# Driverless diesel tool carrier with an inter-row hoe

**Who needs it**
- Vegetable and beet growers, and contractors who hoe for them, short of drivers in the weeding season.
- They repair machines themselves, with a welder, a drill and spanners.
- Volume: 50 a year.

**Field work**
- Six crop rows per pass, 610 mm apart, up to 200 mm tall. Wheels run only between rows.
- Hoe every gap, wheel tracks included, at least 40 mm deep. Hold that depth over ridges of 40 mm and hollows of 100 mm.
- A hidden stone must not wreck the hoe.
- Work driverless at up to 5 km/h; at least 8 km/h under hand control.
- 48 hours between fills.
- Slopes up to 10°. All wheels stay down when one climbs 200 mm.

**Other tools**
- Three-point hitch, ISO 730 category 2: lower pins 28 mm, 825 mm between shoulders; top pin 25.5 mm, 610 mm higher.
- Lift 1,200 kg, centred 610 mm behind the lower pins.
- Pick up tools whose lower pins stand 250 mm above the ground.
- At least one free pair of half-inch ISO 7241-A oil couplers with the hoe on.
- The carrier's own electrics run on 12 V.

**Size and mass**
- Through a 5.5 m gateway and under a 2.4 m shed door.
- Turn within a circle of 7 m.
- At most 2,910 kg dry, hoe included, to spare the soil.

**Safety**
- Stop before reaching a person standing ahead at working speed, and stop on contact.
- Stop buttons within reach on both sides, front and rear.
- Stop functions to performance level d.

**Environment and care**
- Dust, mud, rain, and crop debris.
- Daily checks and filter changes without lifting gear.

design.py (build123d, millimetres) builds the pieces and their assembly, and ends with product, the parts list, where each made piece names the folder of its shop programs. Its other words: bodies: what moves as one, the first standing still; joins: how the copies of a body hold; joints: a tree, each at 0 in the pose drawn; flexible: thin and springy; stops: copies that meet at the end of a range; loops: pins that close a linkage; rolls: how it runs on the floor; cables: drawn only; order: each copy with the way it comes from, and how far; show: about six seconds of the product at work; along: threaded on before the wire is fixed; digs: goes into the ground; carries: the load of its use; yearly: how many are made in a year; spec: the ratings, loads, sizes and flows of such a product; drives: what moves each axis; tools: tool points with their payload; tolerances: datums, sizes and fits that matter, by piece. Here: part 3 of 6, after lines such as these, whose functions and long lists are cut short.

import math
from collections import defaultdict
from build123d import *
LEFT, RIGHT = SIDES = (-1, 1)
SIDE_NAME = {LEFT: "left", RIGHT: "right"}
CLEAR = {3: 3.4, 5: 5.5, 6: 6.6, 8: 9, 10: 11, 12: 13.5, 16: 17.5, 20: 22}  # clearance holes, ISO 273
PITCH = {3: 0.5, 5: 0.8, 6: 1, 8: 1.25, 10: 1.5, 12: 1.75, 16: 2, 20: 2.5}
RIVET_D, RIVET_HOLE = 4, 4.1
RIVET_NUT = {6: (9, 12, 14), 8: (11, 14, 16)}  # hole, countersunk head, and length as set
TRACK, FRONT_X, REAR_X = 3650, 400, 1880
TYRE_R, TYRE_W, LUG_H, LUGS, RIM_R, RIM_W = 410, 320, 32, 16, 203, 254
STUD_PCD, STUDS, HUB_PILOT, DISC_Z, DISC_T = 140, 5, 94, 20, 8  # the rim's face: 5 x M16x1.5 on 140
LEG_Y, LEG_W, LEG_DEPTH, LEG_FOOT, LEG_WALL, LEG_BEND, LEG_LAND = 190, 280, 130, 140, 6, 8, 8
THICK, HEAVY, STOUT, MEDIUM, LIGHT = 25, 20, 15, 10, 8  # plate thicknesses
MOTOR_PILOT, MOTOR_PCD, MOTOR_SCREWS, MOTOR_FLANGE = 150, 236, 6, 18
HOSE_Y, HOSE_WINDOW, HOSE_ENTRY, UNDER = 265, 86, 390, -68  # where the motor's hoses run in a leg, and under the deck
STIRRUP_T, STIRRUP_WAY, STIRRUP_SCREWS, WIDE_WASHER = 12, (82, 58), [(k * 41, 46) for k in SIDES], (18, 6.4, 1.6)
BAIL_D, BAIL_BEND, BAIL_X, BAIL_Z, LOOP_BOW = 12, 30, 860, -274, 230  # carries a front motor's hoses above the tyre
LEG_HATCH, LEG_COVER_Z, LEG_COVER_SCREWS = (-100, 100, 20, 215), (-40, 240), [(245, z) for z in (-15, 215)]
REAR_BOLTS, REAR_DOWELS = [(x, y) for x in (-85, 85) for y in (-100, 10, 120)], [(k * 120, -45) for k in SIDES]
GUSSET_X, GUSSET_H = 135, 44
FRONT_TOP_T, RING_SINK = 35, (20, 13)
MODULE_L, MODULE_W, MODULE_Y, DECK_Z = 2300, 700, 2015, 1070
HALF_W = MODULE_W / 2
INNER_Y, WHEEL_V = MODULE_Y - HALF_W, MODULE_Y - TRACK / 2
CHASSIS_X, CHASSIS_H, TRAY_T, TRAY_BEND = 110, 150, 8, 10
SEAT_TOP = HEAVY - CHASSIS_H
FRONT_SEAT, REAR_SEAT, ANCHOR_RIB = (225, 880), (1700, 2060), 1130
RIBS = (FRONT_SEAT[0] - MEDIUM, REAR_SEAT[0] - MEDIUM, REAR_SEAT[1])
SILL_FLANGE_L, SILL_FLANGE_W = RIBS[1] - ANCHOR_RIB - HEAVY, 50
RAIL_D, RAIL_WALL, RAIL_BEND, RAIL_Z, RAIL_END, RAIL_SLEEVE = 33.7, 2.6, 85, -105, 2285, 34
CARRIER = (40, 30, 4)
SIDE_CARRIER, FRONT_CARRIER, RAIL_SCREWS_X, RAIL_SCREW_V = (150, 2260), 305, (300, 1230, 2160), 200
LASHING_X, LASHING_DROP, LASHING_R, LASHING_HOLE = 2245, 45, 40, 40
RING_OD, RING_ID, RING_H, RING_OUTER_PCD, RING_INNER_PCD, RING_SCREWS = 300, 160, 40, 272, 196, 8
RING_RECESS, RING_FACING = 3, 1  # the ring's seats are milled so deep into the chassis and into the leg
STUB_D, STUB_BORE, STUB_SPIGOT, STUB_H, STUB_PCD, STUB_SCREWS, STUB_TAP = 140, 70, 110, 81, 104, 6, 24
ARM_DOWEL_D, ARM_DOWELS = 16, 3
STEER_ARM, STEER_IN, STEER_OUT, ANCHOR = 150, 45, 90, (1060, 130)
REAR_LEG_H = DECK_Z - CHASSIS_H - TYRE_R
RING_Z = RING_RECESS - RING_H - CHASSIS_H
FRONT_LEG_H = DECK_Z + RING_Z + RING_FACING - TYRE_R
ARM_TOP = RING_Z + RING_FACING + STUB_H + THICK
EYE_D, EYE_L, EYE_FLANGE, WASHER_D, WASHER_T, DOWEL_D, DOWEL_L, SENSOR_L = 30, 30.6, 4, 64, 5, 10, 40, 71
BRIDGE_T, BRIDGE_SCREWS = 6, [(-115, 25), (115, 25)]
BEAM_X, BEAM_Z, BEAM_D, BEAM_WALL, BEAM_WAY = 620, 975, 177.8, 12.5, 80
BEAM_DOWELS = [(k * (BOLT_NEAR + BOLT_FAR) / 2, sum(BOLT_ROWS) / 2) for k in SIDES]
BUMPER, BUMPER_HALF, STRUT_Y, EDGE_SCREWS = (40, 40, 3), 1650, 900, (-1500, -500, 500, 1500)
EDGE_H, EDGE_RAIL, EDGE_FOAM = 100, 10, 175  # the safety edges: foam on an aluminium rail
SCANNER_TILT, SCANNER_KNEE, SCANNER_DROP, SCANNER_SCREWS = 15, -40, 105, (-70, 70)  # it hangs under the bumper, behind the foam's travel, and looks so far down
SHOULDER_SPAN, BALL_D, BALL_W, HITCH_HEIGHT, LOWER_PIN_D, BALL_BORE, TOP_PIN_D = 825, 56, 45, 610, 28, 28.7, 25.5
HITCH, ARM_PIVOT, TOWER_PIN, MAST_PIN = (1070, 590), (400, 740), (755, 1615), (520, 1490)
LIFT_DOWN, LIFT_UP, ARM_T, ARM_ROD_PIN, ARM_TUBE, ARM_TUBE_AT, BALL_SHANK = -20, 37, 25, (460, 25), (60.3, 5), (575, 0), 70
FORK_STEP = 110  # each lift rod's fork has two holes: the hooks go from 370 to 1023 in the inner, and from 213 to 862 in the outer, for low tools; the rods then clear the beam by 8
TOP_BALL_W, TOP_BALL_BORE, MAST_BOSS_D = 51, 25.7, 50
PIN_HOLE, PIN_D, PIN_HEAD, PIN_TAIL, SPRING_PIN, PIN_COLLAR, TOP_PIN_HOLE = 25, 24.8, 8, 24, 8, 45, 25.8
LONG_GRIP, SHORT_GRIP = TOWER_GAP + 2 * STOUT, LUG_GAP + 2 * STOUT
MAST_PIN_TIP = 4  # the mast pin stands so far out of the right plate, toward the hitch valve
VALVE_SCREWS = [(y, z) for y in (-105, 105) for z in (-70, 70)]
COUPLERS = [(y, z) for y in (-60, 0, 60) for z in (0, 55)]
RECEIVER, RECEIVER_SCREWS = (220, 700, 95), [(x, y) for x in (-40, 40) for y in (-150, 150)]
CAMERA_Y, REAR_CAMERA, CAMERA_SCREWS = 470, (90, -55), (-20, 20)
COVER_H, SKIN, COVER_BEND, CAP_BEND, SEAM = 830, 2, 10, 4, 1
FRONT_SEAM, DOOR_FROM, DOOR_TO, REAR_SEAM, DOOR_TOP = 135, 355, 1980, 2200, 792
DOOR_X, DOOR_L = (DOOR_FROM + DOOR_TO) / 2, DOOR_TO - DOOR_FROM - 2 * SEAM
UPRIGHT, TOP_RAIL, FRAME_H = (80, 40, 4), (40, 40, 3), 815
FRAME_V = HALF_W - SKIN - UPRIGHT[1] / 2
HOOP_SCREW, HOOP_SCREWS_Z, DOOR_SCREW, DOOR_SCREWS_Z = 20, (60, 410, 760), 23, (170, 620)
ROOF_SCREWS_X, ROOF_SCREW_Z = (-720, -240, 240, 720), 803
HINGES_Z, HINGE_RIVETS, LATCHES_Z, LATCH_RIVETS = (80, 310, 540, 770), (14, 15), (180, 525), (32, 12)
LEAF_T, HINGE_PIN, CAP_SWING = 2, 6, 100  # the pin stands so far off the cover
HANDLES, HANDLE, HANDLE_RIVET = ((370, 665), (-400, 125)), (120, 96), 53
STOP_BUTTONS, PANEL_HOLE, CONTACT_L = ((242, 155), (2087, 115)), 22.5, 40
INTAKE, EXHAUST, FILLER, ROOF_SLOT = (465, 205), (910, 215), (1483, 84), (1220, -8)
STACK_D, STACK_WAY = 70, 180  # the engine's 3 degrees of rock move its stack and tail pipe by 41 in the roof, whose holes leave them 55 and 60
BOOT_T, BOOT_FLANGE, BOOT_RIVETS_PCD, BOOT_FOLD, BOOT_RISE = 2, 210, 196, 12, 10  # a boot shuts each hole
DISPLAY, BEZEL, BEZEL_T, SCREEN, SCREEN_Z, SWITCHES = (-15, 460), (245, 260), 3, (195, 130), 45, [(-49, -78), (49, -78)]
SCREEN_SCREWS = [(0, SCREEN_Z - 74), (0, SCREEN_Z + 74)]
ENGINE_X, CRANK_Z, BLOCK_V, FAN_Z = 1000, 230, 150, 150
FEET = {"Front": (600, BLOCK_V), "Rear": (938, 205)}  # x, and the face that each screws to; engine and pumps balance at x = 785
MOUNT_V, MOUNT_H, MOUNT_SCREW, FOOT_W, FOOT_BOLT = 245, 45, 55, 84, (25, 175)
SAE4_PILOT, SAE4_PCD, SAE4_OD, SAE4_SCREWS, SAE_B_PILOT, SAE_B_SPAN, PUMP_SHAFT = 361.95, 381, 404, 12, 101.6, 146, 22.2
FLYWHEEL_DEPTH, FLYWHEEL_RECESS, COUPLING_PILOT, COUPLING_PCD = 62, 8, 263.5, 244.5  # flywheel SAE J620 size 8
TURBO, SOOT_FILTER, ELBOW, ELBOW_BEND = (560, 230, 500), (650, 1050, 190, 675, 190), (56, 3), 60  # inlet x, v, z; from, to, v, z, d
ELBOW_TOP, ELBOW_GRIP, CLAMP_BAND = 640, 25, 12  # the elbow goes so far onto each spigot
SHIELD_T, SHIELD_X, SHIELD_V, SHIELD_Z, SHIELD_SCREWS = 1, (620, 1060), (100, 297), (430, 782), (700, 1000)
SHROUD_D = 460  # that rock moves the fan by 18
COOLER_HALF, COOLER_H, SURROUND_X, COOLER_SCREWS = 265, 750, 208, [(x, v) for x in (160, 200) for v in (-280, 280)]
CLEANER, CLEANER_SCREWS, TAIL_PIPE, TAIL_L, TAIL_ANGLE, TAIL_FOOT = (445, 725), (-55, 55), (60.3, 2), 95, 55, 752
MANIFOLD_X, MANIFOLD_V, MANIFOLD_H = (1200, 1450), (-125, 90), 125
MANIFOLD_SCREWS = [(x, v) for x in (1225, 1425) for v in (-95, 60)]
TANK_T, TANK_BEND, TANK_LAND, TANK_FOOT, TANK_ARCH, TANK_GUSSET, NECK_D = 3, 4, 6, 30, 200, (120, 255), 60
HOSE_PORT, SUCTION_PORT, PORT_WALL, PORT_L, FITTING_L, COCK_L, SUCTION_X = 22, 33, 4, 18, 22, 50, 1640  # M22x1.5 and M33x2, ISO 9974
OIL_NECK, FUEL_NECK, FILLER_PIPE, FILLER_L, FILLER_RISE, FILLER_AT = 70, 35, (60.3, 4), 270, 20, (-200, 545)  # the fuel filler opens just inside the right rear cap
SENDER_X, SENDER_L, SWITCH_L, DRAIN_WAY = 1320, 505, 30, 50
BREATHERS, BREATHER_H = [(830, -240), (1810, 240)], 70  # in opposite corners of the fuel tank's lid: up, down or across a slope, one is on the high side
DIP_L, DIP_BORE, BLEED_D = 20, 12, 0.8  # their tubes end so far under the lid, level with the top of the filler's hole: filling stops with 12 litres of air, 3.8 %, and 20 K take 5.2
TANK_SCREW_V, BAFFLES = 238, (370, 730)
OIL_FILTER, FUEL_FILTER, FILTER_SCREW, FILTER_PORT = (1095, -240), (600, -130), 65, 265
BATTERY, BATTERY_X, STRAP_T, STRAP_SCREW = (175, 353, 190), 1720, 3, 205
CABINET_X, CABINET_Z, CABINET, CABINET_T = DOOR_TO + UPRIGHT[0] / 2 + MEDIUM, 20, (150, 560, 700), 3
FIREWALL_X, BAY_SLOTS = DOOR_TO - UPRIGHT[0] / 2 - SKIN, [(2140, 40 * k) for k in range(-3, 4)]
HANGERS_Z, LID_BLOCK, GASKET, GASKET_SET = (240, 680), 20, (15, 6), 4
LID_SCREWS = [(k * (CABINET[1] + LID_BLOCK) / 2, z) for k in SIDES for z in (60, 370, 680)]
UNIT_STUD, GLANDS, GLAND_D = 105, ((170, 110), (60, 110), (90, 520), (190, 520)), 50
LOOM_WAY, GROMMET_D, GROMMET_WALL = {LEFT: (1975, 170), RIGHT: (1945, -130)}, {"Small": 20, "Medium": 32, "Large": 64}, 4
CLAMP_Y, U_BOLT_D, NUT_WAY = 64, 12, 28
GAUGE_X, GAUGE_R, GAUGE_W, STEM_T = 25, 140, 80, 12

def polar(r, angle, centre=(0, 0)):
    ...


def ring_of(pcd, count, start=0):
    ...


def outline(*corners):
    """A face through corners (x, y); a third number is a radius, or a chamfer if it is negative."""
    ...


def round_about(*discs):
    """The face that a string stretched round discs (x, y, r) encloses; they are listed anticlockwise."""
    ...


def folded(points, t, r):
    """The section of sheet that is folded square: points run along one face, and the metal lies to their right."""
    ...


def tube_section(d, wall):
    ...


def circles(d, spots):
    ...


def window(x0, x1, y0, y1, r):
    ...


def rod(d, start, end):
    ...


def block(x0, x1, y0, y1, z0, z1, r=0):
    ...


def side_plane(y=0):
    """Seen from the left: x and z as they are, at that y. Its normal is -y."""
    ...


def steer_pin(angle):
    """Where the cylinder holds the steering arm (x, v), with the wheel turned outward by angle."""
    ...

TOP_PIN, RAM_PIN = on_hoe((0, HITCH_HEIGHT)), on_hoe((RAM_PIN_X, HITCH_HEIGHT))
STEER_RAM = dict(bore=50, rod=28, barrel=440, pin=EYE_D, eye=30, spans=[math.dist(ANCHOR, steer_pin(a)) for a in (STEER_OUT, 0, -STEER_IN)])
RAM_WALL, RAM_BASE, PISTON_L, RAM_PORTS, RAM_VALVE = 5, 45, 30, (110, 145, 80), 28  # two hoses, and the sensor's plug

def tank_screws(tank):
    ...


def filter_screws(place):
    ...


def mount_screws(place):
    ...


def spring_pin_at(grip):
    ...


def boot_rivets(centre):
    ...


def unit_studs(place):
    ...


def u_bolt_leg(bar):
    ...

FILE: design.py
def make_piston_rod(ram, fork=False):
    """From its eye or fork back along -x."""
    piston, holes = RAM_BASE - ram["spans"][0], [(0, 0), (FORK_STEP, 0)] if fork else [(0, 0)]
    with BuildPart() as piston_rod:
        add(rod(ram["rod"], (piston, 0, 0), (-90 if fork else -20, 0, 0)))
        add(rod(ram["bore"] - 0.1, (piston, 0, 0), (piston + PISTON_L, 0, 0)))
        if fork:
            extrude(side_plane() * outline((-98, -20, 15), (-60, -30), (FORK_STEP + 30, -30, 29), (FORK_STEP + 30, 30, 29), (-60, 30), (-98, 20, 15)), SHORT_GRIP / 2, both=True)
            add(block(-74, FORK_STEP + 40, -ARM_T / 2 - 1, ARM_T / 2 + 1, -40, 40), mode=Mode.SUBTRACT)
            extrude(side_plane(SHORT_GRIP / 2) * circles(PIN_COLLAR, holes), -PIN_TAIL)
            extrude(circles(SPRING_PIN, [(x, spring_pin_at(SHORT_GRIP / 2)) for x, _ in holes]), PIN_COLLAR, both=True, mode=Mode.SUBTRACT)
        else:
            add(rod(56, (0, -ram["eye"] / 2, 0), (0, ram["eye"] / 2, 0)))
        extrude(side_plane() * circles(ram["pin"], holes), SHORT_GRIP, both=True, mode=Mode.SUBTRACT)
    return piston_rod.part

def make_ball_end():
    """A catch hook: it comes up under the implement's ball, and its latch snaps over it. Hook, ball and latch are drawn as one"""
    r = BALL_D / 2
    with BuildPart() as end:
        with BuildSketch(side_plane()):
            add(outline((-BALL_SHANK, -38), (-30, -52, 30), (54, -52, 50), (58, 48, 5), (42, 48, 5), (r - 1, 0), (1 - r, 0), (-r - 4, 70, 8), (-BALL_SHANK + 6, 70, 12), (-BALL_SHANK, 24)))
        extrude(amount=ARM_T / 2, both=True)
        extrude(side_plane() * outline((-40, 12), (-6, r - 3), (-6, r + 4), (-40, 56)), 7, both=True)  # latch
        add(Solid.make_sphere(r) & block(-r, r, -BALL_W / 2, BALL_W / 2, -r, r))
        extrude(side_plane() * circles(BALL_BORE, [(0, 0)]), r, both=True, mode=Mode.SUBTRACT)
    return end.part


def make_top_link():
    length = math.dist(MAST_PIN, TOP_PIN)
    with BuildPart() as link:
        add(rod(30, (20, 0, 0), (length - 20, 0, 0)))
        add(rod(42, (130, 0, 0), (length - 130, 0, 0)))
        extrude(Plane.YZ.offset(112) * hexagon(46), 18)
        for x in (0, length):
            add(rod(58, (x, -TOP_BALL_W / 2, 0), (x, TOP_BALL_W / 2, 0)))
            add(rod(TOP_BALL_BORE, (x, -TOP_BALL_W / 2, 0), (x, TOP_BALL_W / 2, 0)), mode=Mode.SUBTRACT)
    return link.part


def make_gauge_wheel():
    half = GAUGE_W / 2
    with BuildPart() as wheel:
        with BuildSketch(Plane.XZ):
            side = [(12.5, half), (30, half), (36, half - 16), (95, half - 24), (104, half - 4), (GAUGE_R, half - 4, 22)]
            add(outline(*side, *[(c[0], -c[1], *c[2:]) for c in side[::-1]]))
        revolve(axis=Axis.Z)
    return wheel.part


def make_gauge_sleeve():
    half = GAUGE_W / 2
    side = [(8.1, half + 2), (20, half + 2), (20, half + 0.05), (12.47, half + 0.05)]
    return make_turned(*side, *[(r, -z) for r, z in side[::-1]])


def make_ring(d, bore, z0, z1):
    with BuildPart() as ring:
        extrude(Plane.XY.offset(z0) * tube_section(d, (d - bore) / 2), z1 - z0)
    return ring.part


# ---------------------------------------------------------------- bought: power

def on_engine(x, v, z):
    return Vector(x - ENGINE_X, v, z - CRANK_Z)


SHIELD_SEATS = [(on_engine(x, v, z), Vector(way)) for x in SHIELD_SCREWS
                for v, z, way in ((SOOT_FILTER[2], SHIELD_Z[1] - SHIELD_T, (0, 0, 1)), (SHIELD_V[1] - SHIELD_T, SOOT_FILTER[3], (0, 1, 0)))]


def make_engine():
    """Its origin is the middle of the flywheel housing's face; the exhaust side is +y"""
    tail_x, tail_v, tail_z = EXHAUST[0] - ENGINE_X, EXHAUST[1], TAIL_FOOT - CRANK_Z
    (x, v, z), (can_from, can_to, can_v, can_z, can_d) = on_engine(*TURBO), SOOT_FILTER
    with BuildPart() as engine:
        add(rod(SAE4_OD, (-110, 0, 0), (0, 0, 0)))
        add(block(-102, -22, -FEET["Rear"][1], FEET["Rear"][1], -85, -25))  # pads for the rear feet
        add(block(-620, -105, -BLOCK_V, BLOCK_V, -90, 250, 10))
        add(block(-590, -130, -115, 115, -195, -80, 25))  # sump
        add(block(-615, -115, -125, 125, 240, 340, 10))  # head
        add(block(-605, -125, -95, 95, 330, 400, 20))  # valve cover
        add(block(-648, -615, -120, 120, -70, 230, 12))  # gear case
        add([rod(150, (-685, 0, 0), (-640, 0, 0)), rod(110, (-735, 0, FAN_Z), (-640, 0, FAN_Z))])  # pulleys
        add([Pos(-718, 0, FAN_Z) * Rot(360 * k / 7, 0, 0) * Rot(0, 0, 20) * block(-2, 2, -38, 38, 35, 205) for k in range(7)])  # fan
        add([rod(130, (-670, -205, 190), (-500, -205, 190)), rod(100, (-330, -190, 60), (-100, -190, 60))])  # alternator, starter
        add([rod(85, (-420, -140, 90), (-420, -250, 90)), block(-560, -180, -170, -115, 265, 325, 15)])  # oil filter, intake manifold
        add([rod(60, (-570, 145, 285), (-160, 145, 285)), block(-590, x - 5, 120, 186, 240, 330, 8)])  # exhaust manifold, with its shield toward the intake
        add([rod(120, (x, v, z), (x + 150, v, z)), rod(ELBOW[0] - 2 * ELBOW[1], (x - ELBOW_GRIP, v, z), (x, v, z))])  # turbocharger
        add([rod(65, (x + 130, v - 15, z), (x + 130, v - 15, z + 150)), block(-170, -130, 100, 220, 300, 400)])
        add(rod(can_d, on_engine(can_from, can_v, can_z), on_engine(can_to, can_v, can_z)))  # particle filter
        add([rod(16, seat, seat - way * 20) for seat, way in SHIELD_SEATS])
        add(rod(80, (tail_x, tail_v, can_z - CRANK_Z), (tail_x, tail_v, tail_z + 65)))
        add(block(-250, -130, 140, 200, 60, 170, 8))  # injection pump
        add([block(-688, -530, -210, -120, 270, 330, 8), block(-630, -570, -210, -115, -30, 40, 8)])  # thermostat, water pump
        add([rod(SAE4_PILOT, (FLYWHEEL_RECESS - FLYWHEEL_DEPTH, 0, 0), (0, 0, 0)), rod(COUPLING_PILOT, (-FLYWHEEL_DEPTH, 0, 0), (0, 0, 0))], mode=Mode.SUBTRACT)
        add(rod(TAIL_PIPE[0] + 0.2, (tail_x, tail_v, tail_z), (tail_x, tail_v, tail_z + 65)), mode=Mode.SUBTRACT)
        add([rod(t["d"], t["from"], t["to"]) for t in ENGINE_THREADS], mode=Mode.SUBTRACT)
    return engine.part


def thread(d, start, end, male=False, pitch=None):
    return {"male": male, "d": d, "pitch": pitch or PITCH[d], "from": list(start), "to": list(end)}


TAIL_SCREW_Z = TAIL_FOOT + 55
ENGINE_THREADS = (
    [thread(10, (0, y, z), (-22, y, z)) for y, z in ring_of(SAE4_PCD, SAE4_SCREWS, 15)]
    + [thread(6, seat, seat - way * 12) for seat, way in SHIELD_SEATS]
    + [thread(10, (-FLYWHEEL_DEPTH, y, z), (-FLYWHEEL_DEPTH - 20, y, z)) for y, z in ring_of(COUPLING_PCD, 6)]
    + [thread(12, *((x - ENGINE_X + j * FOOT_BOLT[0], k * v, FOOT_BOLT[1] - CRANK_Z) for v in (face, face - 26))) for x, face in FEET.values() for j in SIDES for k in SIDES]
    + [thread(8, (CLEANER[0] + 110 - ENGINE_X, y, 400), (CLEANER[0] + 110 - ENGINE_X, y, 380)) for y in CLEANER_SCREWS]
    + [thread(8, (EXHAUST[0] - ENGINE_X + 40, EXHAUST[1], TAIL_SCREW_Z - CRANK_Z), (EXHAUST[0] - ENGINE_X + 29, EXHAUST[1], TAIL_SCREW_Z - CRANK_Z))])


def make_engine_mount():
    with BuildPart() as mount:
        with BuildSketch():
            add(round_about((-MOUNT_SCREW, 0, 12), (0, 0, 36), (MOUNT_SCREW, 0, 12), (0, 0, 36)))
            add(circles(CLEAR[8], mount_screws((0, 0))), mode=Mode.SUBTRACT)
        extrude(amount=4)
        revolve(Plane.XZ * outline((0, 4), (33, 4), (26, MOUNT_H, 4), (6, MOUNT_H), (6, MOUNT_H - 25), (0, MOUNT_H - 25)), axis=Axis.Z)
    return mount.part


def make_coupling():
    """The flywheel's recess centres it. Its rubber element isn't drawn, and its spline and the pump shaft's are drawn round"""
    bore, rim = PUMP_SHAFT / 2, COUPLING_PILOT / 2 - 0.05
    with BuildPart() as coupling:
        revolve(Plane.XZ * outline((bore, 0), (rim, 0, -1), (rim, 10), (85, 10), (75, 28), (32, 28), (32, FLYWHEEL_DEPTH), (bore, FLYWHEEL_DEPTH)), axis=Axis.Z)
        extrude(circles(CLEAR[10], ring_of(COUPLING_PCD, 6)), 10, mode=Mode.SUBTRACT)
    return coupling.part


PUMP_X = ENGINE_X + STOUT


def make_pumps():
    """Two swash-plate pumps and a gear pump on one shaft; one inlet at the rear, the case drain on top, and the other ports toward -y"""
    with BuildPart() as pumps:
        with BuildSketch(Plane.YZ):
            add(round_about((-SAE_B_SPAN / 2, 0, 16), (0, 0, 62), (SAE_B_SPAN / 2, 0, 16), (0, 0, 62)))
            add(circles(CLEAR[12], ring_of(SAE_B_SPAN, 2)), mode=Mode.SUBTRACT)
        extrude(amount=14)
        add([rod(SAE_B_PILOT - 0.1, (-9.5, 0, 0), (0, 0, 0)), rod(PUMP_SHAFT, (-50, 0, 0), (0, 0, 0)), rod(110, (0, 0, 0), (400, 0, 0))])
        for x0, x1 in ((70, 272), (278, 385)):
            add([block(x0, x1, -95, 95, -85, 85, 10), block(x0 + 15, x1 - 15, -45, 45, 80, 125, 6)])
        add(block(392, 470, -55, 55, -60, 60, 12))
    return pumps.part


def make_cooler():
    """Radiator and oil cooler in one frame, with the fan's shroud"""
    with BuildPart() as cooler:
        add(block(145, 215, -300, 300, 0, 6))
        add(block(145, 215, -COOLER_HALF, COOLER_HALF, 6, COOLER_H - 10, 4))
        add([block(140, 220, -260, 260, z, z + 60, 10) for z in (30, COOLER_H - 60)])
        add([block(139, 146, y - 4, y + 4, 95, 685) for y in range(-240, 241, 40)])
        add(block(215, 255, -255, 255, 110, 670))
        add([rod(SHROUD_D + 10, (255, 0, CRANK_Z + FAN_Z), (290, 0, CRANK_Z + FAN_Z)), rod(45, (180, -150, 740), (180, -150, 772))])
        add(rod(SHROUD_D, (222, 0, CRANK_Z + FAN_Z), (290, 0, CRANK_Z + FAN_Z)), mode=Mode.SUBTRACT)
        extrude(circles(CLEAR[8], COOLER_SCREWS), 6, mode=Mode.SUBTRACT)
    return cooler.part


def make_air_cleaner():
    """Stands on the valve cover; its element comes out behind the outer door"""
    x, z, seat = *CLEANER, CRANK_Z + 400
    with BuildPart() as cleaner:
        add([rod(160, (x, -50, z), (x, 260, z)), rod(172, (x, -70, z), (x, -30, z)), rod(STACK_D, (*INTAKE, z), (*INTAKE, COVER_H + 30))])
        add([block(x - 20, x + 128, -72, 72, seat, seat + 6), block(x - 20, x + 40, -25, 60, seat, z)])
        add(rod(ELBOW[0] - 2 * ELBOW[1], (x, TURBO[1], z), (x, TURBO[1], ELBOW_TOP - ELBOW_GRIP)))  # outlet
        add(rod(62, (*INTAKE, z + 40), (*INTAKE, COVER_H + 30)), mode=Mode.SUBTRACT)
        extrude(Plane.XY.offset(seat) * circles(CLEAR[8], [(x + 110, y) for y in CLEANER_SCREWS]), 6, mode=Mode.SUBTRACT)
    return cleaner.part


def make_intake_elbow():
    """From the air cleaner down to the turbocharger, past the exhaust manifold's shield"""
    x, (end, v, z) = CLEANER[0], TURBO
    with BuildPart() as elbow:
        with BuildLine(side_plane(v)) as path:
            FilletPolyline((x, ELBOW_TOP), (x, z), (end, z), radius=ELBOW_BEND)
        sweep(Plane((x, v, ELBOW_TOP)) * tube_section(*ELBOW), path.line)
    return elbow.part


def make_boot(d):
    """Round a pipe of d; z = 0 lies on the roof. Its two folds hold 50 of slack, and follow the engine's rock. The steel ring in its flange isn't drawn"""
    neck, rim = d / 2 + BOOT_T, STACK_WAY / 2 - BOOT_T
    legs = (rim, rim - BOOT_FOLD + BOOT_T, rim - 2 * BOOT_FOLD, rim - 3 * BOOT_FOLD + BOOT_T)
    levels = (0, BOOT_RISE, -BOOT_RISE, BOOT_RISE, 0)
    folds = [(r, z) for k, r in enumerate(legs) for z in levels[k:k + 2]]
    with BuildPart() as boot:
        revolve(Plane.XZ * folded([(BOOT_FLANGE / 2, 0), *folds, (neck, 0), (neck, -CLAMP_BAND - 1)], BOOT_T, 1), axis=Axis.Z)
        extrude(circles(RIVET_HOLE, boot_rivets((0, 0))), BOOT_T, mode=Mode.SUBTRACT)
    return boot.part


def make_hose_clamp(d):
    """DIN 3017, drawn tight round d; its worm lies toward +x"""
    r = d / 2
    with BuildPart() as clamp:
        extrude(tube_section(d + 2, 1), CLAMP_BAND / 2, both=True)
        add(block(r + 0.5, r + 11, -12, 12, -CLAMP_BAND / 2, CLAMP_BAND / 2, 2))
    return clamp.part


def make_turned(*profile):
    """A bought part that is round about z."""
    with BuildPart() as part:
        revolve(Plane.XZ * outline(*profile), axis=Axis.Z)
    return part.part


MANIFOLD_HOLES = [(x, v - sum(MANIFOLD_V) / 2) for x, v in MANIFOLD_SCREWS]


def make_manifold():
    """Flow divider and its bypass, brake valve and steering valve of one side, with their CAN node"""
    (x0, x1), half = MANIFOLD_X, (MANIFOLD_V[1] - MANIFOLD_V[0]) / 2
    with BuildPart() as manifold:
        add(block(x0, x1, -half, half, -MANIFOLD_H, 0, 3))
        add([rod(38, (x, k * 65, -MANIFOLD_H - 16), (x, k * 65, -MANIFOLD_H + 5)) for x in (x0 + 50, x0 + 125, x0 + 200) for k in SIDES])
        extrude(circles(8, MANIFOLD_HOLES), -20, mode=Mode.SUBTRACT)
    return manifold.part


def make_hitch_valve():
    """Four sections: the lift and three pairs of ISO 7241-A couplers. x = 0 lies on the bulkhead."""
    with BuildPart() as valve:
        add(block(-100, 0, -120, 120, -90, 90, 4))
        add([rod(40, (-150, y, z), (-90, y, z)) for y in (-90, -30, 30, 90) for z in (-40, 40)])
        extrude(Plane.YZ * circles(8, VALVE_SCREWS), -20, mode=Mode.SUBTRACT)
        extrude(Plane.YZ * circles(20, COUPLERS), -16, mode=Mode.SUBTRACT)
    return valve.part


def make_hose_fitting(d, bore, tail):
    """With a captive seal under its hexagon; the part of its tail that lies in the hose isn't drawn"""
    with BuildPart() as fitting:
        extrude(hexagon(d + 5), 10)
        add([rod(d, (0, 0, -PORT_L), (0, 0, 0)), rod(tail, (0, 0, 0), (0, 0, FITTING_L))])
        Hole(bore / 2)
    return fitting.part


def make_suction_cock():
    """Shuts the oil tank, so that a pump or the suction hose can come off"""
    with BuildPart() as cock:
        add([make_hose_fitting(SUCTION_PORT, 26, 36), rod(36, (0, 0, 0), (0, 0, COCK_L)), block(-24, 24, -24, 24, 10, 42, 6)])
        add([rod(12, (0, 0, 26), (0, -36, 26)), block(-8, 8, -40, -36, 16, 95, 1)])  # spindle and lever
        Hole(13)
    return cock.part


def make_tank_plug(head, probe=0):
    """Screws into a tank's boss and seals under its hexagon: a plug, a sight glass, a switch or a sender"""
    with BuildPart() as plug:
        extrude(hexagon(HOSE_PORT + 5), 10)
        add([rod(HOSE_PORT, (0, 0, -PORT_L), (0, 0, 0)), rod(16, (0, 0, -PORT_L - probe), (0, 0, head))])
    return plug.part


def make_breather():
    """Lets air in and out under its dust cap; its float shuts it when fuel reaches it or the robot overturns. Once fuel covers the dip tube, the filler backs up and the nozzle shuts off.
    The bleed hole passes 0.5 l/min then, and lets the air over the fuel out as that warms, so that no fuel is driven up the tube. The valve's inside isn't drawn"""
    lid = -PORT_L - TANK_T
    with BuildPart() as breather:
        add(make_tank_plug(BREATHER_H, TANK_T + DIP_L))
        add([rod(DIP_BORE, (0, 0, lid - DIP_L), (0, 0, 0)), rod(BLEED_D, (0, 0, lid), (DIP_BORE, 0, lid))], mode=Mode.SUBTRACT)
        revolve(Plane.XZ * outline((0, 24), (15, 24), (15, BREATHER_H - 22), (21, BREATHER_H - 22), (21, BREATHER_H, 5), (0, BREATHER_H)), axis=Axis.Z)
    return breather.part


def make_filler_cap():
    return make_turned((0, 0), (NECK_D / 2, 0), (NECK_D / 2, -15), (45, -15), (45, 26, 6), (0, 26))


def make_filter():
    """Its head stands on a bracket, and the spin-on bowl hangs under it with a drain cock at its foot"""
    foot, head = FILTER_SCREW + 15, (FILTER_PORT - 35, FILTER_PORT + 35)
    with BuildPart() as unit:
        add([block(-foot, foot, -35, 58, 0, 6), block(-40, 40, 52, 58, 0, head[1]), block(-40, 40, -35, 54, *head, 4)])
        add([rod(96, (0, 0, 65), (0, 0, head[0] + 2)), rod(14, (0, 0, 50), (0, 0, 65))])
        extrude(circles(CLEAR[8], filter_screws((0, 0))), 6, mode=Mode.SUBTRACT)
    return unit.part


BATTERY_POLES, POLE_D, POLE_H = [(55, k * 130) for k in SIDES], 18, 18


def make_battery():
    x, y, z = BATTERY
    with BuildPart() as battery:
        add(block(-x / 2, x / 2, -y / 2, y / 2, 0, z, 5))
        extrude(Plane.XY.offset(z) * circles(POLE_D, BATTERY_POLES), POLE_H)
    return battery.part


FUSE_L = 45


def make_terminal_fuse():
    """Clamps on the plus pole and covers it"""
    with BuildPart() as fuse:
        add(block(-15, FUSE_L, -15, 15, 0, 22, 3))
        extrude(circles(POLE_D, [(0, 0)]), POLE_H, mode=Mode.SUBTRACT)
    return fuse.part


# ---------------------------------------------------------------- bought: electrics and fittings; z = 0 lies on the panel, and z points out of it

def make_cabinet_unit(height, depth, fins=0):
    """A sealed box with two lugs"""
    with BuildPart() as unit:
        add([block(-UNIT_STUD - 10, UNIT_STUD + 10, -20, 20, 0, 4), block(-92, 92, -height / 2, height / 2, 0, depth, 4)])
        for k in range(fins):
            add(block(-82 + 20 * k, -78 + 20 * k, 10 - height / 2, height / 2 - 10, depth, depth + 12))
        extrude(circles(CLEAR[5], unit_studs((0, 0))), 4, mode=Mode.SUBTRACT)
    return unit.part


def make_gasket():
    """At its free thickness, astride the cabinet's rim and notched for the blocks; x = 0 lies on the lid"""
    (width, t), (_, across, up) = GASKET, CABINET
    with BuildPart() as gasket:
        with BuildSketch(Plane.YZ):
            with Locations((0, CABINET_Z + up / 2)):
                Rectangle(across - CABINET_T + width, up - CABINET_T + width)
                Rectangle(across - CABINET_T - width, up - CABINET_T - width, mode=Mode.SUBTRACT)
            with Locations(*LID_SCREWS):
                Rectangle(LID_BLOCK, LID_BLOCK + 2, mode=Mode.SUBTRACT)
        extrude(amount=-t)
    return gasket.part


def make_receiver_base():
    with BuildPart() as base:
        with BuildSketch():
            SlotOverall(RECEIVER[1] - 90, RECEIVER[0] - 50, rotation=90)
        extrude(amount=36)
        extrude(circles(8, RECEIVER_SCREWS), 20, mode=Mode.SUBTRACT)
    return base.part


def make_receiver_dome():
    with BuildPart() as dome:
        with BuildSketch(Plane.XY.offset(36)):
            SlotOverall(RECEIVER[1], RECEIVER[0], rotation=90)
        extrude(amount=RECEIVER[2] - 36)
        fillet(dome.edges().group_by(Axis.Z)[-1], 44)
        fillet(dome.edges().group_by(Axis.Z)[0], 10)
    return dome.part


def make_camera():
    with BuildPart() as camera:
        add([block(-38, 38, -34, 34, 0, 80, 8), rod(50, (0, 0, 70), (0, 0, 100))])
        add(rod(40, (0, 0, 92), (0, 0, 100)), mode=Mode.SUBTRACT)
        extrude(circles(6, [(x, 0) for x in CAMERA_SCREWS]), 14, mode=Mode.SUBTRACT)
    return camera.part


def make_scanner():
    """Its head lies toward +x, and looks along z"""
    with BuildPart() as scanner:
        add([block(-82, 82, -25, 25, 0, 5), block(-55, 10, -50, 50, 0, 110, 8), rod(90, (0, 0, 58), (58, 0, 58))])
        extrude(circles(CLEAR[6], [(x, 0) for x in SCANNER_SCREWS]), 5, mode=Mode.SUBTRACT)
    return scanner.part


def make_edge_rail(half, screws, d):
    """A safety edge's back lies at x = 0."""
    with BuildPart() as rail:
        add(block(-EDGE_RAIL, 0, -half, half, -EDGE_H / 2, EDGE_H / 2))
        extrude(Plane.YZ * circles(d, [(y, 0) for y in screws]), -EDGE_RAIL, mode=Mode.SUBTRACT)
    return rail.part


def edge_section():
    nose, half = -EDGE_RAIL - EDGE_FOAM, EDGE_H / 2
    return outline((-EDGE_RAIL, -half), (-EDGE_RAIL, half), (nose, half, 35), (nose, -half, 35))


def make_safety_edge():
    """Between the modules; with theirs it leads the robot by 150 over its whole width."""
    with BuildPart() as edge:
        extrude(side_plane() * edge_section(), BUMPER_HALF, both=True)
    return edge.part


def make_module_edge():
    """Ahead of a module and its wheel, rounded at its outer end; the guard rail's two front screws hold it. Turned over, it fits the other side"""
    nose = -EDGE_RAIL - EDGE_FOAM
    with BuildPart() as edge:
        extrude(side_plane() * edge_section(), HALF_W, both=True)
        extrude(outline((0, -HALF_W), (0, HALF_W), (nose - 1, HALF_W), (nose - 1, -HALF_W, EDGE_FOAM - 5)), EDGE_H, both=True, mode=Mode.INTERSECT)
        extrude(Plane.YZ * circles(18, [(k * RAIL_SCREW_V, 0) for k in SIDES]), nose, mode=Mode.SUBTRACT)
    return edge.part


def make_screen():
    w, h = SCREEN
    with BuildPart() as screen:
        add([block(-w / 2 - 6, w / 2 + 6, -h / 2 - 14, h / 2 + 14, -40, 0), block(5 - w / 2 - 4, w / 2 - 1, 1 - h / 2, h / 2 - 1, 0, 2)])
        fillet(screen.edges().filter_by(Axis.Z), 4)
        extrude(circles(5, [(y, z - SCREEN_Z) for y, z in SCREEN_SCREWS]), -12, mode=Mode.SUBTRACT)
    return screen.part


def make_switch():
    with BuildPart() as switch:
        add([rod(22, (0, 0, -22), (0, 0, 0)), rod(40, (0, 0, 0), (0, 0, 10)), block(-6, 6, -19, 19, 8, 30, 3)])
    return switch.part


def make_contact_block():
    """Screws onto a button's neck behind the panel."""
    with BuildPart() as contacts:
        add(block(-15, 15, -20, 20, 0, CONTACT_L, 2))
        add(rod(22, (0, 0, 0), (0, 0, 24)), mode=Mode.SUBTRACT)
    return contacts.part


def make_grommet(d, t=TRAY_T):
    """Lines a hole of d in a plate of t."""
    r, bore = d / 2, d / 2 - GROMMET_WALL
    return make_turned((bore, 2), (r + 1.5, 2), (r + 1.5, 0), (r, 0), (r, -t), (r + 1, -t), (r - 1, -t - 3), (bore, -t - 3))


def make_rail_plug():
    ribs = RAIL_D / 2 - RAIL_WALL + 0.02  # as pressed in
    return make_turned((0, 0), (ribs - 2, 0), (ribs - 2, -14), (ribs, -14, -1), (ribs, 0), (RAIL_D / 2, 0), (RAIL_D / 2, 4, 2), (0, 4))


def make_hinge_leaf(k):
    """The cap's leaf (k = 1) lies toward +x. Its lug meets the hoop's leaf (k = -1) at the end of the swing."""
    along = lambda d, y0, y1: rod(d, (0, y0, HINGE_PIN), (0, y1, HINGE_PIN))
    with BuildPart() as leaf:
        add(block(*sorted((4 * k, 23 * k)), -25, 25, 0, LEAF_T))
        for y0, y1 in [(-12.4, 12.4)] if k > 0 else [(-25, -12.6), (12.6, 25)]:
            add([along(10, y0, y1), block(*sorted((0, 5 * k)), y0, y1, 0, 3)])
        if k > 0:
            add(block(-9, 0, -6, 6, LEAF_T, 5).rotate(Axis((0, 0, HINGE_PIN), (0, 1, 0)), CAP_SWING))
            add(along(4.1, -25, 25), mode=Mode.SUBTRACT)
        else:
            add(along(4, -25, 25))
        extrude(circles(RIVET_HOLE, [(k * HINGE_RIVETS[0], j * HINGE_RIVETS[1]) for j in SIDES]), LEAF_T, mode=Mode.SUBTRACT)
    return leaf.part


def make_latch_half(k):
    """The lever on the hoop (k = -1) draws the cap's keeper (k = 1) against it, and goes past centre. Its loop isn't drawn"""
    with BuildPart() as half:
        add([block(*sorted((0, 40 * k)), -20, 20, 0, LEAF_T), block(*sorted((0, 24 * k)), -10, 10, -2, 13, 3)])
        split(bisect_by=Plane.XY)
        extrude(circles(RIVET_HOLE, [(k * LATCH_RIVETS[0], j * LATCH_RIVETS[1]) for j in SIDES]), LEAF_T, mode=Mode.SUBTRACT)
    return half.part


def make_handle():
    x, y = HANDLE[0] / 2, HANDLE[1] / 2
    with BuildPart() as handle:
        extrude(window(-x, x, -y, y, 8), LEAF_T)
        extrude(window(15 - x, x - 15, 10 - y, y - 10, 6), -16)
        extrude(Plane.XY.offset(LEAF_T) * window(17 - x, x - 17, 12 - y, y - 12, 5), -16, mode=Mode.SUBTRACT)
        add([rod(9, (-34, -18, -4), (34, -18, -4)), block(-38, -30, -22, 30, -15, 0), block(30, 38, -22, 30, -15, 0)])
        extrude(circles(RIVET_HOLE, [(k * HANDLE_RIVET, 0) for k in SIDES]), LEAF_T, mode=Mode.SUBTRACT)
    return handle.part


# ---------------------------------------------------------------- bought: fasteners; a screw bears on z = 0 and points to -z

HEX = {5: (8, 3.5), 6: (10, 4), 8: (13, 5.3), 10: (16, 6.4), 12: (18, 7.5), 16: (24, 10), 20: (30, 12.5)}  # across flats, head height
NUT_H = {5: 4.7, 8: 6.8, 10: 8.4, 12: 10.8, 16: 14.8}
PAN = {"ISO7380": {5: (9.5, 2.75), 6: (10.5, 3.3), 8: (14, 4.4)}, "ISO7045": {3: (5.6, 2.4)}}


def hexagon(flats):
    with BuildSketch() as sketch:
        RegularPolygon(flats / 2, 6, major_radius=False)
    return sketch.sketch


def make_screw(standard, d, length):
    r = d / 2
    shank = [(0, -length), (r, -length, -0.6 if d > 3 else -0.3)]
    with BuildPart() as screw:
        if standard == "ISO4017":
            revolve(Plane.XZ * outline(*shank, (r, 0), (0, 0)), axis=Axis.Z)
            extrude(hexagon(HEX[d][0]), HEX[d][1])
        elif standard == "ISO4762":
            revolve(Plane.XZ * outline(*shank, (r, 0), (HEX[d][0] / 2, 0), (HEX[d][0] / 2, d, -0.1 * d), (0, d)), axis=Axis.Z)
            extrude(Plane.XY.offset(d) * hexagon(0.8 * d), -0.55 * d, mode=Mode.SUBTRACT)
        elif standard == "ISO4026":
            revolve(Plane.XZ * outline(*shank, (r, 0), (0, 0)), axis=Axis.Z)
            extrude(hexagon(r), -r, mode=Mode.SUBTRACT)
        elif standard == "ISO10642":
            revolve(Plane.XZ * outline(*shank, (r, -0.62 * d), (1.12 * d, 0), (0, 0)), axis=Axis.Z)
            extrude(hexagon(0.66 * d), -0.4 * d, mode=Mode.SUBTRACT)
        else:
            head, high = PAN[standard][d]
            revolve(Plane.XZ * outline(*shank, (r, 0), (head / 2, 0), (head / 2, 0.3 * high), (0.3 * head, high), (0, high)), axis=Axis.Z)
            extrude(Plane.XY.offset(high) * hexagon(0.55 * d), -0.55 * high, mode=Mode.SUBTRACT)
    return screw.part


def make_nut(d, height, flats=None, insert=False):
    with BuildPart() as nut:
        extrude(hexagon(flats or HEX[d][0]), height)
        if insert:
            extrude(circles(0.9 * HEX[d][0], [(0, 0)]), height + 0.3 * d)
        Hole(d / 2)
    return nut.part


def make_dowel(d):
    return make_turned((0, 0), (d / 2, 0, -1), (d / 2, DOWEL_L, -1), (0, DOWEL_L))


def make_rivet(grip):
    r, head, high = RIVET_D / 2, 3.5, 2.4
    with BuildPart() as rivet:
        with BuildSketch(Plane.XZ):
            add(outline((0, high), (head, high, 2.3), (head, 0), (r, 0), (r, -grip), (head, -grip), (head, -grip - high, 2.3), (0, -grip - high)))
        revolve(axis=Axis.Z)
    return rivet.part


def rivet_nut_thread(d):
    length = RIVET_NUT[d][2]
    return thread(d, (0, 0, 1.2 * d - length), (0, 0, -length))


def make_rivet_nut(d):
    """Flush with the wall at z = 0. The bulge that setting raises behind the wall isn't drawn"""
    (hole, head, length), bore, start = RIVET_NUT[d], d / 2 + 0.4, rivet_nut_thread(d)["from"][2]
    return make_turned((bore, 0), (head / 2, 0), (hole / 2, (hole - head) / 2), (hole / 2, -length, -0.4), (d / 2, -length), (d / 2, start), (bore, start))


LINCH_RING = PIN_COLLAR / 2 + 4


def make_linch_ring(wire=3):
    """It has snapped over the collar, whose axis is x."""
    with BuildPart() as ring:
        with Locations(Plane.YZ.offset(-6)):
            Torus(LINCH_RING, wire / 2)
    return ring.part


def make_linch_pin():
    with BuildPart() as pin:
        add([rod(SPRING_PIN - 0.1, (0, 0, -LINCH_RING), (0, 0, LINCH_RING)), block(-10, 5, -5, 5, PIN_COLLAR / 2, LINCH_RING + 6)])
        add(make_linch_ring(3.1), mode=Mode.SUBTRACT)
    return pin.part


U_BOLT_OVER = 32


def make_u_bolt(bar):
    """Round a square bar whose middle is the origin; its legs point to -z."""
    leg, top, tip = u_bolt_leg(bar), (bar[1] + U_BOLT_D) / 2, -bar[1] / 2 - U_BOLT_OVER
    with BuildPart() as bolt:
        with BuildLine(Plane.XZ) as path:
            FilletPolyline((-leg, tip), (-leg, top), (leg, top), (leg, tip), radius=U_BOLT_D)
        sweep(Plane.XY.offset(tip) * circles(U_BOLT_D, [(-leg, 0)]), path.line)
    return bolt.part


def u_bolt_threads(bar):
    return [thread(U_BOLT_D, (k * u_bolt_leg(bar), 0, -bar[1] / 2), (k * u_bolt_leg(bar), 0, -bar[1] / 2 - U_BOLT_OVER), male=True) for k in SIDES]


# ---------------------------------------------------------------- where each copy goes, and in which order

UP, DOWN, FORE, AFT, ACROSS = Vector(0, 0, 1), Vector(0, 0, -1), Vector(-1, 0, 0), Vector(1, 0, 0), Vector(0, 1, 0)
SCREW_NAME = {"ISO4017": "Hex bolt", "ISO4762": "Cap screw", "ISO7380": "Button screw", "ISO10642": "Countersunk screw", "ISO7045": "Pan screw", "ISO4026": "Set screw"}
places, hardware, bodies = defaultdict(list), {}, defaultdict(list, frame=[])
joins, groups, joints, loops, stops, drives, wheels, rams = [], [], [], [], [], [], [], {}


def at(point, way=UP, x=None):
    return Location(Plane(point, x_dir=x, z_dir=way))


def on(s, x=0, v=0, z=0):
    """A point of the module on side s."""
    return Vector(x, s * (MODULE_Y - v), DECK_Z + z)


def on_skin(s, k, x, z, proud=0):
    """A point on the side of a module that faces k along y."""
    return on(s, x, 0, z) + ACROSS * k * (HALF_W + proud)


def side(point, y=0):
    """A point of the side view, at that y."""
    return Vector(point[0], y, point[1])


def inside(frame, x, y, z=0):
    return (frame * Pos(x, y, z)).position


def half_turn(yes):
    return Rot(0, 0, 180 * yes)


def listed(vector):
    return [round(c, 4) for c in vector]


class Bench:
    """Steps of assembly: the main line, or a group that is built aside."""

    def __init__(self, name, body):
        self.name, self.body, self.steps = name, body, []

    def copy(self, piece, place, body=None):
        places[piece].append(place)
        bodies[body or self.body].append(name := f"{piece}-{len(places[piece])}")
        return name

    def step(self, names, way, travel):
        """way: where they come from; a list of moves if it isn't straight."""
        move = {"path": [listed(m) for m in way]} if isinstance(way, list) else {"from": listed(way), "travel": travel}
        self.steps.append({"put": names, **move})

    def put(self, piece, place, way=UP, travel=100, to=(), how="weld", body=None):
        name = self.copy(piece, place, body)
        joins.extend([name, other, how] for other in to)
        self.step([name], way, travel)
        return name

    def unit(self, parts, way, travel=None):
        """The parts (piece, place, body) of one bought unit."""
        self.step(names := [self.copy(*part) for part in parts], way, travel)
        return names

    def mount(self, group, way=UP, travel=100):
        groups.append({"group": group.name, "steps": group.steps})
        self.step(["@" + group.name], way, travel)

    def screw(self, standard, d, length, spots, way, body=None, travel=None, path=None):
        """Their heads bear at spots and face way. Screws without a lock nut get thread locker, which isn't listed as a join"""
        hardware[piece := f"{SCREW_NAME[standard]} M{d}x{length}"] = {"bought": f"{standard} M{d}x{length}"}
        self.step([self.copy(piece, at(spot, way), body) for spot in spots], path or way, travel or length + 2)

    def nut(self, d, spots, way, body=None, travel=30):
        hardware[piece := f"Lock nut M{d}"] = {"bought": f"ISO7040 M{d}"}
        self.step([self.copy(piece, at(spot, way), body) for spot in spots], way, travel)

    def bolt(self, d, length, grip, spots, way, body=None):
        self.screw("ISO4017", d, length, spots, way, body)
        self.nut(d, [spot - way * grip for spot in spots], -way, body, length - grip + 2)

    def rivet(self, grip, spots, way, body=None):
        hardware[piece := f"Rivet {RIVET_D}x{grip}"] = {"bought": f"RIVET {RIVET_D}x{grip}"}
        self.step([self.copy(piece, at(spot, way), body) for spot in spots], way, 10)

    def rivet_nuts(self, d, host, spots, way):
        self.step(names := [self.copy(f"Rivet nut M{d}", at(spot, way)) for spot in spots], way, 20)
        joins.extend([name, host, "crimp"] for name in names)

    def dowel(self, host, face, way, travel=50):
        """Pressed into host by half its length; it points out of face, that way."""
        self.put("Dowel", at(face - way * DOWEL_L / 2, way), way, travel, [host], "press")

    def end_washer(self, face, way, body=None, travel=30):
        self.put("End washer", at(face, way), way, travel, body=body)
        self.screw("ISO4017", 16, 25, [face + way * WASHER_T], way, body, travel)

    def pin(self, piece, centre, grip, way, body=None, cross=UP, linch=False, near=False):
        """Its head faces way; near: its collar lies on that side. The pins that hitch the implement or set the hitch come out by hand."""
        pin = self.put(piece, at(centre + way * (grip / 2 + PIN_TAIL * near), -way, cross), way, grip + PIN_TAIL + MAST_PIN_TIP * near + 2, body=body)
        toward = way if near else -way
        place = at(centre + toward * spring_pin_at(grip / 2), cross, -toward)
        if linch:
            clip, _ = self.unit([(part, place, body) for part in ("Linch pin", "Linch ring")], cross, PIN_COLLAR + 15)
            joins.append([clip, pin, "clamp"])  # a bought clip, whose ring is swung open on the way in
        else:
            self.put("Spring pin", place, cross, PIN_COLLAR + 2, [pin], "press", body)

    def collar(self, plate, centre, grip, way, piece="Pin collar", cross=UP):
        """On the side that faces away from way."""
        self.put(piece, at(centre - way * grip / 2, -way, cross), -way, 20, [plate])

    def button(self, piece, panel, way, wall):
        self.put(piece, at(panel, way, UP), way, 25)
        self.put("Contact block", at(panel - way * wall, -way, UP), -way, 25)

def hinge(name, base, moves, point, axis, **more):
    joints.append({"name": name, "type": "hinge", "on": base, "moves": moves, "at": listed(point), "axis": listed(axis), **more})


def cylinder(bench, name, kind, ram, base, eye, ports, ends, way, travel=None):
    """A hydraulic cylinder from base to eye, between the bodies in ends, with its joints."""
    along = (eye - base).normalized()
    axis = ports.cross(along).normalized()
    barrel, piston = f"{name} barrel", f"{name} rod"
    frames = [at(point, along.cross(axis), along) for point in (base, eye)]
    parts = bench.unit([(f"{kind} barrel", frames[0], barrel), (f"{kind} rod", frames[1], piston)], way, travel)
    closed, drawn, opened = ram["spans"]
    hinge(f"{name} swing", ends[0], barrel, base, axis)
    joints.append({"name": f"{name} stroke", "type": "slide", "on": barrel, "moves": piston, "at": listed(eye), "axis": listed(along), "range": [closed - drawn, opened - drawn]})
    loops.append({"between": [piston, ends[1]], "at": listed(eye), "axis": listed(axis)})
    rams[name] = frames[0]
    return parts


def module_body(s):
    return "left module" if s == LEFT else "frame"


def leg_frame(s, x):
    return Pos(x, s * TRACK / 2, TYRE_R) * half_turn(s == LEFT)


def build_chassis(s):
    bench, inward = Bench(f"{SIDE_NAME[s]} chassis", module_body(s)), ACROSS * -s
    over = Rot(180 * (s == RIGHT), 0, 0)
    tray = bench.put(f"{SIDE_NAME[s].title()} tray", Pos(on(s)))
    rib = lambda piece, x: bench.put(piece, Pos(on(s, x)) * half_turn(s == RIGHT), DOWN, CHASSIS_H, [tray])
    ribs, anchor = [rib("Rib", x + MEDIUM / 2) for x in RIBS], rib("Anchor rib", ANCHOR_RIB + HEAVY / 2)
    bench.put("Anchor lug", Pos(on(s, *ANCHOR, ARM_TOP)), FORE, 40, [anchor])
    pads = [bench.put("Beam pad", Pos(on(s, BEAM_X + x, HALF_W - TRAY_T - HEAVY / 2)), DOWN, CHASSIS_H, [tray]) for x, _ in BEAM_DOWELS]
    front_seat = bench.put("Front seat" if s == LEFT else "Right front seat", Pos(on(s, z=-CHASSIS_H)), DOWN, 30, [tray, ribs[0], anchor])
    seat = bench.put("Rear seat", Pos(on(s, z=SEAT_TOP - HEAVY / 2)) * over, DOWN, 30, [tray, *ribs[1:]])
    bench.put("Sill flange", Pos(on(s, RIBS[1] - SILL_FLANGE_L / 2, HALF_W - TRAY_T - SILL_FLANGE_W / 2, SEAT_TOP - HEAVY / 2)), DOWN, 30, [tray, anchor, ribs[1]])
    bench.put("Hose bail", Pos(on(s, BAIL_X)), DOWN, 60, [front_seat])
    bench.put("Lashing eye", Pos(on(s, LASHING_X, HALF_W - TRAY_T - STOUT / 2, -CHASSIS_H)), DOWN, 80, [tray])
    nose = bench.put("Chassis end", Pos(on(s, CHASSIS_X)), FORE, 30, [tray])
    bench.put("Chassis end", Pos(on(s, MODULE_L - LIGHT)), AFT, 30, [tray])
    along = bench.put("Side carrier", Pos(on(s, 0, -HALF_W - CARRIER[0] / 2, RAIL_Z)) * over, -inward, 30, [tray])
    across = bench.put("Front carrier", Pos(on(s, CHASSIS_X - CARRIER[0] / 2, 0, RAIL_Z)), FORE, 30, [nose])
    posts = {(x, k): bench.put("Upright", Pos(on(s, x) + ACROSS * k * FRAME_V) * half_turn(x == DOOR_TO), UP, 30, [tray]) for x in (DOOR_FROM, DOOR_TO) for k in SIDES}
    if s == LEFT:
        bench.put("Firewall", Pos(on(s, FIREWALL_X)), UP, COVER_H, [posts[DOOR_TO, k] for k in SIDES])
    rails = {k: bench.put("Top rail", Pos(on(s, DOOR_X, 0, FRAME_H - TOP_RAIL[1] / 2) + ACROSS * k * FRAME_V) * half_turn(k > 0), UP, 50, [posts[DOOR_FROM, k], posts[DOOR_TO, k]]) for k in SIDES}
    for x in (DOOR_FROM, DOOR_TO):
        bench.put("Cross rail", Pos(on(s, x - TOP_RAIL[0] / 2, 0, COVER_H - SKIN - TOP_RAIL[1] / 2)), UP, 50, [posts[x, k] for k in SIDES])
    for pad, (x, z) in zip(pads, BEAM_DOWELS):
        bench.dowel(pad, on(s, BEAM_X + x, HALF_W - TRAY_T, BEAM_Z - DECK_Z + z), inward)
    for x, y in REAR_DOWELS:
        bench.dowel(seat, on(s, REAR_X + x, WHEEL_V - y, -CHASSIS_H), DOWN)
    face = lambda k, x, z: on_skin(s, k, x, z, -SKIN)
    for (x, k), post in posts.items():
        to_door = math.copysign(1, DOOR_X - x)
        bench.rivet_nuts(6, post, [face(k, x - to_door * HOOP_SCREW, z) for z in HOOP_SCREWS_Z], ACROSS * k)
        bench.rivet_nuts(8, post, [face(k, x + to_door * DOOR_SCREW, z) for z in DOOR_SCREWS_Z], ACROSS * k)
        if (s, x) == (LEFT, DOOR_TO):
            bench.rivet_nuts(8, post, [on(s, x + UPRIGHT[0] / 2, k * FRAME_V, z) for z in HANGERS_Z], AFT)
    for k, rail in rails.items():
        bench.rivet_nuts(6, rail, [face(k, DOOR_X + x, ROOF_SCREW_Z) for x in ROOF_SCREWS_X], ACROSS * k)
    bench.rivet_nuts(8, along, [on(s, x, -HALF_W - CARRIER[0], RAIL_Z) for x in RAIL_SCREWS_X], -inward)
    bench.rivet_nuts(8, across, [on(s, CHASSIS_X - CARRIER[0], k * RAIL_SCREW_V, RAIL_Z) for k in SIDES], FORE)
    return bench


def arm_frame(s, z):
    way = on(s, *steer_pin(0)) - on(s, FRONT_X, WHEEL_V)
    return at(on(s, FRONT_X, WHEEL_V, z), UP, way)


def build_leg(s, steered):
    end, height = ("Front", FRONT_LEG_H) if steered else ("Rear", REAR_LEG_H)
    name, leg, outward = f"{SIDE_NAME[s]} {end.lower()} leg", leg_frame(s, FRONT_X if steered else REAR_X), ACROSS * s
    bench = Bench(name, name if steered else module_body(s))
    top = bench.put(f"{end} leg top", leg * Pos(0, 0, height))
    if steered:
        bench.put("Steering stub", arm_frame(s, RING_Z + RING_FACING) * Rot(0, 0, 30), UP, 30, [top])
    plate = bench.put(f"{end} leg plate", leg * Location(side_plane(LEG_Y)), DOWN, 30, [top])
    bench.put(f"{end} leg channel", leg, outward, 150, [top, plate])
    for k in () if steered else SIDES:
        bench.put("Leg gusset", leg * Pos(k * GUSSET_X, 0, height - THICK), DOWN, 30, [top, plate])
    return bench


def fit_wheel(bench, s, steered):
    name, base = f"{SIDE_NAME[s]} {'front' if steered else 'rear'} wheel", f"{SIDE_NAME[s]} front leg" if steered else module_body(s)
    leg, inward = leg_frame(s, FRONT_X if steered else REAR_X), ACROSS * -s
    motor, rim = leg * Location(side_plane(LEG_Y)), leg * Location(side_plane())
    parts = bench.unit([("Motor case", motor, base), ("Motor hub", motor, name)], inward, 125)
    bench.screw("ISO4762", 12, 35, [inside(motor, x, y, MOTOR_FLANGE) for x, y in ring_of(MOTOR_PCD, MOTOR_SCREWS, 30)], inward, base)
    bench.put("Leg cover", leg, -inward, LEG_DEPTH, body=base)
    for k in SIDES:
        bench.screw("ISO7380", 6, 12, [inside(leg, s * k * (LEG_W / 2 + SKIN), y, z) for y, z in LEG_COVER_SCREWS], AFT * k, base)
    _, tyre = bench.unit([("Rim", rim, name), ("Tyre", Pos(leg.position), name)], inward, 420)
    bench.step([bench.copy("Wheel nut", at(inside(rim, x, y, DISC_Z + DISC_T), inward), name) for x, y in ring_of(STUD_PCD, STUDS)], inward, 30)
    hinge(name, base, name, leg.position, -ACROSS)
    wheels.append([name, tyre])
    drives.append({"joint": name, "by": parts, "rated": 1900, "peak": 2500, "speed": 380, "brake": True})  # 450 cm3 at 300 and 400 bar; 9.8 km/h


def fit_stirrup(bench, s, x, z, way, up, body):
    """On a face at x that looks way, round the lines at z; its screws lie above them if up is 1, and below if it is -1."""
    centre = on(s, x, WHEEL_V - HOSE_Y, z)
    bench.put("Hose stirrup", at(centre + way * STIRRUP_T / 2, AFT * up, ACROSS), way, 20, body=body)
    spots = [centre + way * STIRRUP_T + Vector(0, y, up * rise) for y, rise in STIRRUP_SCREWS]
    bench.step([bench.copy("Wide washer", at(spot, way), body) for spot in spots], way, 10)
    bench.screw("ISO7380", 6, 20, [spot + way * WIDE_WASHER[2] for spot in spots], way, body)


def fit_running_gear(bench, s):
    name, leg, ring = f"{SIDE_NAME[s]} front leg", leg_frame(s, FRONT_X), Pos(on(s, FRONT_X, WHEEL_V, RING_Z))
    bench.unit([("Outer slewing ring", ring, bench.body), ("Inner slewing ring", ring, name)], DOWN, 50)
    bench.screw("ISO4762", 12, 40, [inside(ring, x, y, 18) for x, y in ring_of(RING_OUTER_PCD, RING_SCREWS, 180 / RING_SCREWS)], DOWN)
    bench.mount(build_leg(s, True), DOWN, 100)
    bench.screw("ISO4762", 12, 40, [inside(ring, x, y, RING_FACING - FRONT_TOP_T + RING_SINK[1]) for x, y in ring_of(RING_INNER_PCD, RING_SCREWS)], DOWN, name)
    fit_stirrup(bench, s, FRONT_X + LEG_W / 2, TYRE_R + HOSE_ENTRY - DECK_Z, AFT, -1, name)
    fit_stirrup(bench, s, ANCHOR_RIB, UNDER, FORE, 1, bench.body)
    arm, lever, stub = arm_frame(s, ARM_TOP), Bench(f"{SIDE_NAME[s]} steering arm", name), f"Steering stub-{len(places['Steering stub'])}"
    base, eye = (on(s, *spot, ARM_TOP) for spot in (ANCHOR, steer_pin(0)))
    lever.put("Steering arm", arm)
    for group, spot in ((lever, eye), (bench, base)):
        group.put("Eye pin", Pos(spot), UP, CHASSIS_H)
        group.end_washer(spot + DOWN * THICK, DOWN, travel=80)
    bench.mount(lever, UP, 140)
    for x, y in ring_of(STUB_PCD, ARM_DOWELS, 60):
        bench.put("Arm dowel", arm * Pos(x, y, -THICK - DOWEL_L / 2), UP, CHASSIS_H, [stub], "press", name)
    bench.screw("ISO10642", 12, 45, [inside(arm, x, y) for x, y in ring_of(STUB_PCD, STUB_SCREWS, 30)], UP, name, CHASSIS_H)
    bench.put("Angle magnet", arm, UP, 20, body=name)
    lift, steering = UP * (EYE_FLANGE + EYE_L / 2), f"{SIDE_NAME[s]} steering"
    parts = cylinder(bench, steering, "Steering", STEER_RAM, base + lift, eye + lift, ACROSS * s, (bench.body, name), UP, 120)
    for spot, body in ((base, bench.body), (eye, name)):
        bench.end_washer(spot + UP * (EYE_FLANGE + EYE_L), UP, body, 80)
    bridge = Pos(on(s, FRONT_X, WHEEL_V)) * half_turn(s == RIGHT)
    bench.put("Sensor bridge", bridge, UP, 20)
    bench.screw("ISO7380", 6, 12, [inside(bridge, x, y, BRIDGE_T) for x, y in BRIDGE_SCREWS], UP)
    bench.put("Angle sensor", bridge * Pos(0, 0, BRIDGE_T), UP, 80)
    hinge(steering, bench.body, name, leg.position, UP * -s, range=[-STEER_IN, STEER_OUT])
    # Pulling at 180 and 210 bar, on its shortest lever. A cylinder's "brake" is its holding valves
    drives.append({"joint": steering, "by": parts, "rated": 1350, "peak": 1550, "speed": 25, "brake": True})
    bench.mount(build_leg(s, False), DOWN, 30)
    bench.screw("ISO4017", 16, 45, [inside(leg_frame(s, REAR_X), x, y, REAR_LEG_H - THICK) for x, y in REAR_BOLTS], DOWN)
    bench.put("Manifold", Pos(on(s, 0, sum(MANIFOLD_V) / 2, -TRAY_T)), DOWN, CHASSIS_H)
    bench.screw("ISO4017", 8, 20, [on(s, x, v) for x, v in MANIFOLD_SCREWS], UP)
    for steered in (True, False):
        fit_wheel(bench, s, steered)


def fit_tank(bench, s, kind, tank):
    group, x0, x1 = Bench(f"{kind.lower()} tank", bench.body), tank["x"], tank["x"] + tank["length"]
    top = tank["floor"] + tank["height"]
    shell = group.put(f"{kind} tank shell", Pos(on(s, x0)))
    for x in BAFFLES if kind == "Fuel" else ():
        group.put("Baffle", Pos(on(s, x0 + x, 0, tank["floor"] + TANK_T)), UP, tank["height"], [shell])
    lid = group.put(f"{kind} tank lid", Pos(on(s, x0, 0, top)), UP, 30, [shell])
    front = group.put(f"{kind} tank front", Pos(on(s, x0)), FORE, 30, [shell, lid])
    back = group.put(f"{kind} tank back", Pos(on(s, x1)) * half_turn(True), AFT, 30, [shell, lid])
    for x, end in ((x0, front), (x1, back)):
        for k in SIDES:
            group.put(f"{kind} tank gusset", Pos(on(s, x, k * TANK_GUSSET[1])) * half_turn(x == x1), DOWN, 30, [shell, end])
    ports = [(piece, on(s, x0 - TANK_T, v, z), FORE, front) for piece, v, z in tank["bosses"]] + [("Drain plug", on(s, *tank["drain"], tank["floor"]), DOWN, shell)]
    if kind == "Oil":
        ports.append(("Suction fitting", on(s, SUCTION_X, 0, tank["floor"]), DOWN, shell))
        group.put("Oil filler neck", Pos(on(s, *FILLER, top + TANK_T)), UP, 20, [lid])
    else:
        ports.append(("Level sender", on(s, SENDER_X, 0, top + TANK_T), UP, lid))
        ports += [("Breather", on(s, *spot, top + TANK_T), UP, lid) for spot in BREATHERS]
        root, rise = on(s, x1 + TANK_T, *FILLER_AT), side(polar(1, FILLER_RISE))
        pipe = group.put("Filler pipe", Pos(root) * Rot(0, -FILLER_RISE, 0), AFT, 20, [back])
        group.put("Fuel filler neck", at(root + rise * FILLER_L, rise), rise, 20, [pipe])
    for piece, spot, way, wall in ports:
        group.put("Suction boss" if piece == "Suction fitting" else "Tank boss", at(spot, way), way, 20, [wall])
    for piece, spot, way, _ in ports:
        group.put(piece, at(spot + way * PORT_L, way), way, SENDER_L + 5 if piece == "Level sender" else 70)
    if kind == "Fuel":
        group.put("Fuel cap", at(root + rise * (FILLER_L + FUEL_NECK), rise), rise, 20)
    bench.mount(group, [UP * COVER_H] if kind == "Oil" else [UP * 50, FORE * FILLER_L, UP * COVER_H])
    bench.screw("ISO4017", 8, 12, [on(s, x, v, TANK_T) for x, v in tank_screws(tank)], UP)


def fit_filter(bench, s, piece, place):
    bench.put(piece, Pos(on(s, *place)), UP, 30)
    bench.screw("ISO4017", 8, 16, [on(s, x, v, 6) for x, v in filter_screws(place)], UP)
